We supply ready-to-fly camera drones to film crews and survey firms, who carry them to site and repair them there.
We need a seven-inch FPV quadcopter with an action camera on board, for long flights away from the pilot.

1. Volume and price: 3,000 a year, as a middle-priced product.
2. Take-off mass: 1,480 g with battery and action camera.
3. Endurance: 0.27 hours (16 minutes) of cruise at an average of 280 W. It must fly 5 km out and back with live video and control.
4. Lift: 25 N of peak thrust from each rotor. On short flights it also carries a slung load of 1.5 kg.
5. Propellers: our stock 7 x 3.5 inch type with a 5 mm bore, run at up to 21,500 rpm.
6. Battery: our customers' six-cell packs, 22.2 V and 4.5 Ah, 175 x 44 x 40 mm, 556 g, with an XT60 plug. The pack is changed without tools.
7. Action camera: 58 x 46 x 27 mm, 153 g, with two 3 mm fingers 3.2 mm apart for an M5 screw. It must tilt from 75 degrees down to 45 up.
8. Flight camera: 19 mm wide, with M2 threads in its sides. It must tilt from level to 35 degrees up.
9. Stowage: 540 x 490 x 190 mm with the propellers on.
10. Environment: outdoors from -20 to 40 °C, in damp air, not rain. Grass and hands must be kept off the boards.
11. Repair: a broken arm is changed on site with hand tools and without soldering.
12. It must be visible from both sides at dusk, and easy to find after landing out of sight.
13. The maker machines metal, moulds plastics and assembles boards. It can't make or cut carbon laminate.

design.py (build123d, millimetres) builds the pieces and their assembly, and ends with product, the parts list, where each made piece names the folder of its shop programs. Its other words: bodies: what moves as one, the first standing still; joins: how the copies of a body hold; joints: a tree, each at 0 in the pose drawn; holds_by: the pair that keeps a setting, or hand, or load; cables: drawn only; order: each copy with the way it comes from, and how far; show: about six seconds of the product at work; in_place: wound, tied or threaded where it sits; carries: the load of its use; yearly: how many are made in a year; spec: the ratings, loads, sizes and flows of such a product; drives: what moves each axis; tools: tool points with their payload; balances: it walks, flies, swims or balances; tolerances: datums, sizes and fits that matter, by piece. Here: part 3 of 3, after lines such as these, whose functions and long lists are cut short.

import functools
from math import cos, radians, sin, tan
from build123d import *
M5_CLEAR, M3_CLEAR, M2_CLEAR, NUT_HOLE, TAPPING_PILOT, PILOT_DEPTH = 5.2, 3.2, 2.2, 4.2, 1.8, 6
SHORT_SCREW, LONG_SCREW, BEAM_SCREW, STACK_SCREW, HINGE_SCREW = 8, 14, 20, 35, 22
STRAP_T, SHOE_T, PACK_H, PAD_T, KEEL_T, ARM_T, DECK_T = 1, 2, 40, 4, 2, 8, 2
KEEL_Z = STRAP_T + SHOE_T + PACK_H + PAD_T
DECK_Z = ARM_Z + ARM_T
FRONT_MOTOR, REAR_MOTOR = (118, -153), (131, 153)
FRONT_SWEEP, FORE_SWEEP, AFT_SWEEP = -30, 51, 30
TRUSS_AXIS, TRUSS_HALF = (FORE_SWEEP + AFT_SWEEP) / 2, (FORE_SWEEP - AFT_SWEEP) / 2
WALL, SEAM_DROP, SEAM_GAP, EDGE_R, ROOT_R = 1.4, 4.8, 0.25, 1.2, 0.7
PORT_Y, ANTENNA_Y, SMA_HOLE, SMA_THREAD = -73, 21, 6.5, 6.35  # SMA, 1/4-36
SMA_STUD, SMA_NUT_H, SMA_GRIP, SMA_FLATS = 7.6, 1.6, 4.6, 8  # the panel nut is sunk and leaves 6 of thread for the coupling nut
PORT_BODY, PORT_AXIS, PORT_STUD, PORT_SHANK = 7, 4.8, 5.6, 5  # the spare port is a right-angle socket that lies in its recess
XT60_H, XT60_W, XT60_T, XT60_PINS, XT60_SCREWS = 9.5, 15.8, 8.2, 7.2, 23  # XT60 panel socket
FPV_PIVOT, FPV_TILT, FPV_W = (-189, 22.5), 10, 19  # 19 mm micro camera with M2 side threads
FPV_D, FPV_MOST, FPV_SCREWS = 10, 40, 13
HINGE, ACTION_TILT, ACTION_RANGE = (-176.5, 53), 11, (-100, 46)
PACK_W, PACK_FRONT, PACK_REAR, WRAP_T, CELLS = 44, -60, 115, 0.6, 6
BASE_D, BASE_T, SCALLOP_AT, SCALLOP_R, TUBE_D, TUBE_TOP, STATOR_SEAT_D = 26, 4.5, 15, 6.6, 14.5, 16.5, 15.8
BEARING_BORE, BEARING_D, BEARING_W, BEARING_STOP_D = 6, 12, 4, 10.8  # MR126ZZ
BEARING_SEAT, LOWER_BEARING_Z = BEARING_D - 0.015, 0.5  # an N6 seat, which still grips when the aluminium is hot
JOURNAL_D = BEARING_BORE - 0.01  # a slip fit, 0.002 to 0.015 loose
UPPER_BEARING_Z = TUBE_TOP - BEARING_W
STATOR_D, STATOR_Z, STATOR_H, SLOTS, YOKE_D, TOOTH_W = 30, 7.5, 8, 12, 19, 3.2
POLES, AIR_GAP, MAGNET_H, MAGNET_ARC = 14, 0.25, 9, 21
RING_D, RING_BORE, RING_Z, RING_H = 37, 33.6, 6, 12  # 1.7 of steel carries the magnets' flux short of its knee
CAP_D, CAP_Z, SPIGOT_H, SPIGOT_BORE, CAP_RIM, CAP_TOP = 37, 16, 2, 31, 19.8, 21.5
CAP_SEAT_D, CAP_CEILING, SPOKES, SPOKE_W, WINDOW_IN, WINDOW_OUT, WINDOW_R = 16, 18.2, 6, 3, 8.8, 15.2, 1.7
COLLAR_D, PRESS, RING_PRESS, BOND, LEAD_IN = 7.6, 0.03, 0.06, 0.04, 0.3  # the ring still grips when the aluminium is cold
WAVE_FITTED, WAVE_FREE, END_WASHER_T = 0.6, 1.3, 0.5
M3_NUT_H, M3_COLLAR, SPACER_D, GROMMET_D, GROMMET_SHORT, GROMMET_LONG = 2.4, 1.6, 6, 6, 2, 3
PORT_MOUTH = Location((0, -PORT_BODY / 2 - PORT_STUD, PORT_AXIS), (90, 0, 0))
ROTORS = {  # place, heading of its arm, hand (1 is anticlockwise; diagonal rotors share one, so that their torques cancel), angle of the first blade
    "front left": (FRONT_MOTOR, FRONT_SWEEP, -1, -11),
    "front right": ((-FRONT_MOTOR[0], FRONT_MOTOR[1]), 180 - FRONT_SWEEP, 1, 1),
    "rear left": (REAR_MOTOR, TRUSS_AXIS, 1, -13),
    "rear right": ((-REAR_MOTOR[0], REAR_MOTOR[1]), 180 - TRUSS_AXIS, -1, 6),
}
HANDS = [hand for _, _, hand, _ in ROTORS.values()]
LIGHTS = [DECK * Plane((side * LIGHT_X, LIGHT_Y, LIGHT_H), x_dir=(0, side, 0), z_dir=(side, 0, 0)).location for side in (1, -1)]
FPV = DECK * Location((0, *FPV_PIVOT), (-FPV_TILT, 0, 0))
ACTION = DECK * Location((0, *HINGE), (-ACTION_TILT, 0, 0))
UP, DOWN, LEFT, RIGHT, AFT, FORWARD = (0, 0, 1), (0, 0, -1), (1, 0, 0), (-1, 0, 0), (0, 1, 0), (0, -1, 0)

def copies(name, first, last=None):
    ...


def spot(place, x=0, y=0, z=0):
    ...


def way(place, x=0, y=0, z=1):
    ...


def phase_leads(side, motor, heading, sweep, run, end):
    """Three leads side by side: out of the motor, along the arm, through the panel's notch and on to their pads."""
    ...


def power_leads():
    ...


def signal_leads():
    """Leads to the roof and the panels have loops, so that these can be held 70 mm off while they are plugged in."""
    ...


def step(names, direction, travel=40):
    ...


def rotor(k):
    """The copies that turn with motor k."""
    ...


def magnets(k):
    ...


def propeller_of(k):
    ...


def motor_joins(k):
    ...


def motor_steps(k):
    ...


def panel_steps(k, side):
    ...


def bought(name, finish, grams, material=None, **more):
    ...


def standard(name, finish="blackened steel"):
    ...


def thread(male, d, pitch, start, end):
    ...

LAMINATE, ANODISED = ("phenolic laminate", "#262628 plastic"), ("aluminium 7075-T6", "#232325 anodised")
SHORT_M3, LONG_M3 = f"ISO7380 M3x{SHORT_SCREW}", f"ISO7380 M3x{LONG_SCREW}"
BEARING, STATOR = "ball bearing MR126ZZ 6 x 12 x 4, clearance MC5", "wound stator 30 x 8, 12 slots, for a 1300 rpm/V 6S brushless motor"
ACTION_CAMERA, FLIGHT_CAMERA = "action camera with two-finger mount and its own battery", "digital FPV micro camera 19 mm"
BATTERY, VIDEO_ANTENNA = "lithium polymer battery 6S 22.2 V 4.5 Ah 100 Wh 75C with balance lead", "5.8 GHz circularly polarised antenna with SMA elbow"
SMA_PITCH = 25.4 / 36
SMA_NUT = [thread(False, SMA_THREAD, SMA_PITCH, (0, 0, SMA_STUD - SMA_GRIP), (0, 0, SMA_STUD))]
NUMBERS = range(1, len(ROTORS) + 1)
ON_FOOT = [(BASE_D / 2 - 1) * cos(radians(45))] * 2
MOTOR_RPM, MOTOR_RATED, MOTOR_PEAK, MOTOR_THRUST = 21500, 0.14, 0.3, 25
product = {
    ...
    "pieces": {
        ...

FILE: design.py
        "Rotor magnet": bought(f"arc magnet N52H {RING_BORE} x {STATOR_D + 2 * AIR_GAP} x {MAGNET_H}, {MAGNET_ARC} degrees", "nickel", 0.62, "neodymium"),
        "Balancing putty": bought("two-part epoxy balancing putty", "#3868b0 plastic", 0.015, "resin"),
        "Wave washer": bought(f"wave spring washer 6.1 x 8, two-turn crest-to-crest, 0.15 thick, free height {WAVE_FREE}, 8 N at {WAVE_FITTED}", "stainless steel", 0.05, "stainless spring steel 301", flexible=True),
        "Bearing outer ring": bought(BEARING, "stainless steel", 1.1, "bearing steel 100Cr6"),
        "Bearing inner ring": bought(BEARING, "stainless steel", 0.6, "bearing steel 100Cr6"),
        "Action camera": bought(ACTION_CAMERA, "#292b2d plastic", 146, "PC"),
        "Action camera lens": bought(ACTION_CAMERA, "#101214 plastic", 4, "glass"),
        "Action camera screen": bought(ACTION_CAMERA, "#4c5552 plastic", 3, "glass"),
        # its M2 threads are metal inserts in the case
        "Flight camera": bought(FLIGHT_CAMERA, "#1d1d1f plastic", 8, "ABS", threads=[thread(False, 2, 0.4, (side * FPV_W / 2, 0, 0), (side * (FPV_W / 2 - 4), 0, 0)) for side in (1, -1)]),
        "Flight camera lens": bought(FLIGHT_CAMERA, "#56666e plastic", 0.5, "glass"),
        "Video transmitter": bought("digital video transmitter 5.8 GHz, 7 to 26 V 9 W, with heat sink", "aluminium", 16, "aluminium 6061-T6"),
        "Camera plug": bought("micro-coaxial plug of the flight camera's lead", "nickel", 0.2, "PA6"),
        "Control antenna": bought("2.4 GHz T dipole antenna with U.FL lead", "black plastic", 1.5, "PVC"),
        "Receiver": bought("radio receiver 2.4 GHz, 5 V 0.3 W, on foam tape", "#30343a plastic", 2, "PVC"),
        "Satellite receiver": bought("GNSS receiver with patch antenna, 5 V 0.2 W, on foam tape", "#c9b79c plastic", 8, "ABS"),
        "Buzzer": bought("self-powered finder buzzer 5 V 0.3 W, on foam tape", "black plastic", 5, "ABS"),
        "Antenna socket": bought("SMA bulkhead socket with pigtail", "gold", 2.5, "brass C360", threads=[thread(True, SMA_THREAD, SMA_PITCH, (0, 0, SMA_STUD), (0, 0, -WALL))]),
        "Socket nut": bought("SMA panel nut 1/4-36", "nickel", 0.3, "brass C360", threads=[thread(False, SMA_THREAD, SMA_PITCH, (0, 0, 0), (0, 0, SMA_NUT_H))]),
        "Port socket": bought("SMA right-angle bulkhead socket with pigtail", "nickel", 3.5, "brass C360", threads=[
            thread(True, SMA_THREAD, SMA_PITCH, (0, 0, -PORT_SHANK), (0, 0, 0)), thread(True, SMA_THREAD, SMA_PITCH, spot(PORT_MOUTH), spot(PORT_MOUTH, z=-PORT_STUD))]),
        "Port terminator": bought("SMA 50 ohm terminator", "nickel", 1.2, "brass C360", threads=[thread(False, SMA_THREAD, SMA_PITCH, (0, 0, -SMA_GRIP), (0, 0, 0))]),  # closes the transmitter's port for a second antenna
        "Antenna elbow": bought(VIDEO_ANTENNA, "nickel", 1.2, "brass C360", threads=SMA_NUT),
        "Video antenna": bought(VIDEO_ANTENNA, "black plastic", 7, "PC"),
        "Capacitor": bought("hybrid polymer capacitor 470 uF 35 V, 11 milliohm, 4 A ripple at 125 C, 10 x 16", "#24304a plastic", 2.2, "aluminium 1050-H14"),
        "USB socket": bought("USB-C receptacle, 16 pins", "nickel", 0.8, "stainless steel 304"),
        "Signal socket": bought("JST SH 4-way socket, top entry", "#e6dfc8 plastic", 0.1, "PA6"),
        "Signal plug": bought("JST SH 4-way plug", "white plastic", 0.1, "PA6"),
        "Video socket": bought("JST SH 6-way socket, top entry", "#e6dfc8 plastic", 0.15, "PA6"),
        "Video plug": bought("JST SH 6-way plug", "white plastic", 0.15, "PA6"),
        "Harness socket": bought("JST SH 8-way socket, top entry", "#e6dfc8 plastic", 0.2, "PA6"),
        "Harness plug": bought("JST SH 8-way plug", "white plastic", 0.2, "PA6"),
        # its flange differs from maker to maker, and its threads are two captive nuts
        "Battery socket": bought("XT60 panel socket 60 A", "black plastic", 6, "PA6", threads=[thread(False, 3, 0.5, (side * XT60_SCREWS / 2, 0, 0), (side * XT60_SCREWS / 2, -4, 0)) for side in (1, -1)]),
        "Battery plug": bought("XT60 plug 60 A", "#8a8c86 plastic", 5, "PA6"),
        "Balance plug": bought("JST XH 7-way plug", "#8a8c86 plastic", 1, "PA6"),
        "Battery": bought(BATTERY, "#46494a plastic", 20, "PVC"),
        "Battery end": bought(BATTERY, "#2b2b2d plastic", 4, "PVC"),
        "Battery cell": bought(BATTERY, "aluminium", 88),
        "Battery strap": bought("hook-and-loop battery strap 20 x 250 with buckle", "black fabric", 4, "fabric"),
        "Arm tape": bought("cloth harness tape 14 mm", "#2a2b2c fabric", 0.2, "fabric"),
        "Strut tape": bought("cloth harness tape 14 mm wide", "#2a2b2c fabric", 0.2, "fabric"),
        "Thermal pad": bought("self-adhesive acrylic thermal gap pad 8 x 19, 3 W/mK", "#8d95a0 rubber", 0.4, "rubber"),
        "Grommet": bought("silicone damping grommet M3 for a 4 mm hole", "#3868b0 rubber", 0.15, "silicone"),
        **{name: standard(SHORT_M3) for name in ("Post screw, thread lock", "Shaft screw, thread lock", "Tail screw", "Socket screw", "Beam screw, thread lock", "Chin screw, thread lock", "Cover screw", "Skid screw")},
        "Motor screw, thread lock": standard(LONG_M3),
        "Arm bolt, thread lock": standard(LONG_M3),
        "Beam bolt, thread lock": standard(f"ISO7380 M3x{BEAM_SCREW}"),
        "Cheek screw, nylon patch": standard(SHORT_M3, "stainless steel"),  # locked by a dry patch, as a liquid would craze the flight camera's case
        "Panel screw": standard(LONG_M3, "stainless steel"),
        "Stack screw": standard(f"ISO7380 M3x{STACK_SCREW}"),
        "Hinge screw": standard(f"ISO7380 M5x{HINGE_SCREW}", "stainless steel"),
        "Pivot screw": standard("ISO4762 M2x6"),
        "Board screw": standard("TAPPING 2.2x6.5", "zinc steel"),
        "Press nut": standard("CLINCH M3", "zinc steel"),
        "Keel spacer": bought(f"aluminium spacer {M3_CLEAR} x {SPACER_D} x {ARM_T}", ANODISED[1], 0.45, "aluminium 6061-T6"),
        "Stack lock nut": standard("ISO10511 M3", "zinc steel"),
        "Hinge nut": standard("ISO4032 M5", "stainless steel"),
        "Propeller nut": standard("ISO7040 M5"),
        "Shaft washer": standard("ISO7089 M3", "stainless steel"),
        "Pivot washer": bought("nylon friction washer 2.2 x 5 x 0.5", "black plastic", 0.01, "PA6"),
    },
    "bodies": {
        "frame": ["Deck-1"],
        **{f"{name} rotor": rotor(k) for k, name in zip(NUMBERS, ROTORS)},
        "flight camera": ["Flight camera-1", "Flight camera lens-1", *copies("Pivot screw", 1, 2), *copies("Pivot washer", 1, 2)],
        "action camera": ["Action camera-1", "Action camera lens-1", "Action camera screen-1"],
    },

    "joins": [
        *[join for k in NUMBERS for join in motor_joins(k)],
        *[[name, "Deck-1", "press"] for name in copies("Press nut", 1, 14)],
        *[[name, "Keel-1", "press"] for name in copies("Press nut", 15, 17)],
        *[[name, "Flight controller-1", "solder"] for name in ("USB socket-1", "Harness socket-1", "Video socket-1", *copies("Signal socket", 1, 4))],
        *[[name, "Speed controller-1", "solder"] for name in (*copies("Capacitor", 1, 2), "Harness socket-2")],
        *[[pad, name, "glue"] for pad in copies("Thermal pad", 1, 4) for name in ("Speed controller-1", "Heat spreader-1")],
        *[[f"Action camera {glass}-1", "Action camera-1", "glue"] for glass in ("lens", "screen")], ["Flight camera lens-1", "Flight camera-1", "glue"],
        *[[f"Signal socket-{4 + k}", f"Light board-{k}", "solder"] for k in (1, 2)],
        # plugs hold by their contacts' springs and friction ribs, and pull out by hand
        *[[f"Signal plug-{k}", f"Signal socket-{k}", "press"] for k in range(1, 7)], ["Video plug-1", "Video socket-1", "press"],
        *[[f"Harness plug-{k}", f"Harness socket-{k}", "press"] for k in (1, 2)],
        *[[name, "Video transmitter-1", "press"] for name in ("Video plug-2", "Camera plug-1")],
        *[[name, "Camera mount-1", "press"] for name in (*copies("Short standoff", 1, 2), "Hinge nut-1")],
        ["Control antenna-1", "Antenna holder-1", "glue"],
        ["Left lens-1", "Left panel-1", "glue"], ["Right lens-1", "Right panel-1", "glue"],
        ["Satellite receiver-1", "Tail wall-1", "glue"], *[[name, "Deck-1", "glue"] for name in ("Receiver-1", "Buzzer-1", "Terminal guard-1")],  # double-sided tape
        *[[f"Battery pad-{k}", "Keel-1", "glue"] for k in (1, 2)],  # by their adhesive backing
        *[[name, "Deck-1", "glue"] for name in ("Front mesh-1", "Rear mesh-1")],  # epoxy round the windows
        *[[f"Battery strap-{k}", name, "tie"] for k in (1, 2) for name in ("Battery-1", "Battery shoe-1", "Keel-1")],  # drawn tight through the buckle and closed by hook and loop
        *[[f"Arm tape-{k}", f"Front arm-{2 - k % 2}", "glue"] for k in range(1, 5)],
        *[[f"Strut tape-{k}", f"{'Left' if k % 2 else 'Right'} fore strut-1", "glue"] for k in range(1, 5)],
        *[[name, "Battery-1", "glue"] for name in copies("Battery end", 1, 2) + copies("Battery cell", 1, CELLS)],  # taped together inside a shrunk sleeve
        ["Battery plug-1", "Battery socket-1", "press"],  # held by its sprung pins, and pulled by hand
        ["Balance plug-1", "Battery plug-1", "glue"],  # taped to the main plug for the flight, clear of the propellers
    ],
    "joints": [
        *[{"name": f"{name} rotor", "type": "hinge", "on": "frame", "moves": f"{name} rotor", "at": [*at, DECK_Z + STATOR_Z], "axis": [0, 0, 1]} for name, (at, *_) in ROTORS.items()],
        {"name": "flight camera tilt", "type": "hinge", "on": "frame", "moves": "flight camera", "at": list(spot(FPV)), "axis": RIGHT, "range": [-FPV_TILT, FPV_MOST - FPV_TILT], "holds_by": ["Pivot screw-1", "Left cheek-1"]},
        {"name": "action camera tilt", "type": "hinge", "on": "frame", "moves": "action camera", "at": list(spot(ACTION)), "axis": RIGHT, "range": list(ACTION_RANGE), "holds_by": ["Camera mount-1", "Action camera-1"]},
    ],
    "drives": [{"joint": f"{name} rotor", "by": [f"Stator core-{k}", magnets(k)[0]], "rated": MOTOR_RATED, "peak": MOTOR_PEAK, "speed": MOTOR_RPM * 6, "brake": False} for k, name in zip(NUMBERS, ROTORS)],
    "tools": [{"on": "Keel-1", "at": [0, 0, KEEL_Z], "payload_kg": 1.5}],
    "carries": [{"on": ["Keel-1"], "newtons": 15}],
    "balances": True,
    # Rails. Battery, 22.2 V (25.2 V full): 12 AWG leads, XT60 plug, speed controller. Pulling the plug cuts all.
    #   It gives 13 A in a hover and 170 A for seconds; the firmware holds the lasting current to 60 A by the shunt's signal.
    #   As on all such aircraft, pack and main rail have no fuse or cut-off, which would drop it from the air; the buzzer warns of low voltage.
    #   Motors: one three-phase bridge each, 42 A peak, by three 18 AWG leads; position from the back EMF, braking by the bridge.
    #   Two hybrid capacitors and twenty ceramic ones bear the bridges' ripple: 8 A in a hover, 19 A at the lasting current.
    #   Gate drive 8 V and logic 3.3 V: regulators on the speed controller.
    #   Eight-wire harness to the flight controller: battery behind a 1.5 A fuse, ground, current signal, telemetry, four throttle lines.
    #   12 V, 1 A, from the flight controller: video transmitter, 0.75 A, with a serial line; it feeds the flight camera through their coaxial lead.
    #   5 V, 2 A, from the flight controller: receiver (its arming switch and failsafe stop the motors), satellite receiver, buzzer, both light boards.
    #   Its converter and the USB port feed it through a diode each, so that neither feeds the other.
    #   3.3 V, 0.3 A, on the flight controller: processor, gyro, barometer and log memory.
    "cables": [
        *[lead for side in (1, -1) for lead in phase_leads(side, FRONT_MOTOR, FRONT_SWEEP, FRONT_SWEEP, 106, -1)],
        *[lead for side in (1, -1) for lead in phase_leads(side, REAR_MOTOR, TRUSS_AXIS, FORE_SWEEP, 171, 1)],
        *power_leads(), *signal_leads(),
    ],
    "order": [
        {"put": ["Deck-1"]}, step(copies("Press nut", 1, 12), UP), step(copies("Press nut", 13, 14), DOWN), step(["Front mesh-1", "Rear mesh-1"], UP),
        step(copies("Middle standoff", 1, 2), UP), step(copies("Post screw, thread lock", 1, 2), DOWN),
        step(["Nose beam-1"], DOWN), step(copies("Beam screw, thread lock", 1, 2), UP), step(["Receiver-1"], UP),
        {"group": "tail", "steps": [{"put": ["Tail wall-1"]}, step(["Battery socket-1"], FORWARD), step(copies("Socket screw", 1, 2), AFT)]},
        step(["@tail"], UP), step(copies("Tail screw", 1, 2), UP), step(["Satellite receiver-1"], UP),
        step([*copies("Front arm", 1, 2), "Left fore strut-1", "Right fore strut-1"], DOWN), step(["Left aft strut-1", "Right aft strut-1"], DOWN),
        {"group": "keel", "steps": [{"put": ["Keel-1"]}, step(copies("Press nut", 15, 17), UP), step(copies("Stack screw", 1, 4), DOWN), step(copies("Keel spacer", 1, 4), UP), step(["Antenna holder-1"], UP)]},
        step(["@keel"], DOWN), step(copies("Arm bolt, thread lock", 1, 12), DOWN), step(copies("Stack lock nut", 1, 4), UP),
        step(["Terminal guard-1"], UP), step(["Control antenna-1"], RIGHT),
        {"group": "speed controller", "steps": [{"put": ["Speed controller-1"]}, step([*copies("Capacitor", 1, 2), "Harness socket-2"], UP), step(copies("Grommet", 1, 4), UP),
            step(copies("Thermal pad", 1, 4), DOWN), step(["Heat spreader-1"], DOWN)]},
        step(["@speed controller"], UP, 70),
        step(copies("Long standoff", 1, 2), UP), step(copies("Beam bolt, thread lock", 1, 2), DOWN),
        *[one for k in NUMBERS for one in motor_steps(k)],
        {"put": copies("Arm tape", 1, 4) + copies("Strut tape", 1, 4), "in_place": "wound"},
        # the motors' leads are soldered before the flight controller covers their pads
        {"group": "flight controller", "steps": [{"put": ["Flight controller-1"]}, step(["USB socket-1", "Harness socket-1", "Video socket-1", *copies("Signal socket", 1, 4)], UP), step(copies("Grommet", 5, 8), DOWN)]},
        step(["@flight controller"], UP, 70), step(copies("Stack lock nut", 5, 8), UP),
        step(["Buzzer-1"], UP, 60), step(["Video plug-1", *copies("Harness plug", 1, 2), *copies("Signal plug", 1, 4)], UP),
        step(["Right cheek-1"], RIGHT), step(copies("Chin screw, thread lock", 3, 4), RIGHT),
        {"group": "camera mount", "steps": [{"put": ["Camera mount-1"]}, step(["Hinge nut-1"], RIGHT), step(copies("Short standoff", 1, 2), LEFT)]},
        step(["@camera mount"], LEFT), step(copies("Cheek screw, nylon patch", 3, 4), RIGHT), step(["Left cheek-1"], LEFT), step(copies("Chin screw, thread lock", 1, 2), LEFT),
        step(["Flight camera-1", "Flight camera lens-1"], FORWARD), step(copies("Pivot washer", 1, 2), FORWARD), step(["Pivot screw-1"], LEFT), step(["Pivot screw-2"], RIGHT),
        step(copies("Cheek screw, nylon patch", 1, 2), LEFT),  # these draw the cheeks together, once camera and washers are in
        *[{"group": f"light {k}", "steps": [{"put": [f"Light board-{k}"]}, step([f"Signal socket-{4 + k}"], -way(LIGHTS[k - 1]))]} for k in (1, 2)],
        panel_steps(1, "Left"), panel_steps(2, "Right"),
        step(["@right panel"], UP, 70), step(["Short standoff-3", "Middle standoff-3"], LEFT), step(copies("Panel screw", 3, 4), RIGHT),
        step(["@left panel"], UP, 70), step(copies("Panel screw", 1, 2), LEFT),
        {"group": "port", "steps": [{"put": ["Port socket-1"]}, step(["Port terminator-1"], FORWARD)]},
        {"group": "roof", "steps": [
            {"put": ["Top cover-1"]}, step(["@port"], UP), step(["Socket nut-1", "Antenna socket-1"], DOWN), step(["Socket nut-2"], UP),
            step(["Video transmitter-1"], DOWN), step(copies("Board screw", 5, 8), DOWN), step(["Video plug-2"], AFT, 8), step(["Camera plug-1"], FORWARD, 8)]},
        step(["@roof"], UP), step(copies("Cover screw", 1, 4), UP), step(["Antenna elbow-1", "Video antenna-1"], UP),
        step(["Skid-1"], DOWN), step(copies("Skid screw", 1, 3), DOWN, 50), step(copies("Battery pad", 1, 2), DOWN),
        {"group": "battery", "steps": [{"put": ["Battery-1"]}, *[step([name], AFT, 180) for name in copies("Battery cell", 1, CELLS)], step(["Battery end-1"], AFT), step(["Battery end-2"], FORWARD)]},
        step(["@battery"], DOWN, 50), step(["Battery shoe-1"], DOWN), {"put": copies("Battery strap", 1, 2), "in_place": "threaded"},
        step(["Action camera-1", "Action camera lens-1", "Action camera screen-1"], UP), step(["Hinge screw-1"], LEFT),
        step([propeller_of(k) for k in NUMBERS], UP), step(copies("Propeller washer", 1, 4), UP), step(copies("Propeller nut", 1, 4), UP),
        step(["Battery plug-1"], AFT), step(["Balance plug-1"], AFT),
    ],
    "show": [
        {"move": {"flight camera tilt": 20, "action camera tilt": 20}, "seconds": 1},
        {"light": True, "seconds": 0.5},
        {"move": {f"{name} rotor": 2160 * hand for name, hand in zip(ROTORS, HANDS)}, "seconds": 4, "steady": True},
        {"move": {"flight camera tilt": 0, "action camera tilt": 0}, "seconds": 0.8},
    ],
    "tolerances": {
        "Motor base": {"general": "ISO 2768-mK", "datums": [[*ON_FOOT, 0], [0, 0, LOWER_BEARING_Z + BEARING_W / 2]], "features": [
            *[{"at": [0, 0, z + BEARING_W / 2], "size": "JS6", "position": 0.02, "ra": 0.8} for z in (LOWER_BEARING_Z, UPPER_BEARING_Z)],
            *[{"at": [(BEARING_SEAT + BEARING_STOP_D) / 4, 0, z], "place": 0.05} for z in (LOWER_BEARING_Z + BEARING_W, UPPER_BEARING_Z)],
            {"at": [(TUBE_D - BOND) / 2, 0, STATOR_Z + STATOR_H / 2], "size": "js7", "position": 0.02}]},
        "Motor shaft": {"general": "ISO 2768-fH", "features": [
            {"at": [JOURNAL_D / 2, 0, TUBE_TOP - 1], "size": "h5", "ra": 0.4}, {"at": [(BEARING_BORE + PRESS) / 2, 0, CAP_CEILING + 1], "size": "js5", "position": 0.02, "ra": 0.4}]},
        "Bell cap": {"general": "ISO 2768-fH", "features": [
            {"at": [0, 0, CAP_CEILING + 2], "size": "H6", "position": 0.02, "ra": 0.8}, {"at": [(RING_BORE + RING_PRESS) / 2, 0, CAP_Z + SPIGOT_H / 2], "size": "js6", "position": 0.02}]},
        "Rotor flux ring": {"general": "ISO 2768-fH", "features": [{"at": [0, 0, RING_H / 2], "size": "H6", "ra": 1.6}]},
    },
    "spec": {"grams": 1480, "volts": 22.2, "watts": 280, "run_hours": 0.27, "use": "outdoor", "rpm": MOTOR_RPM,
             "loads": [{"on": f"Motor base-{k}", "newtons": MOTOR_THRUST, "way": list(UP)} for k in NUMBERS]},
}
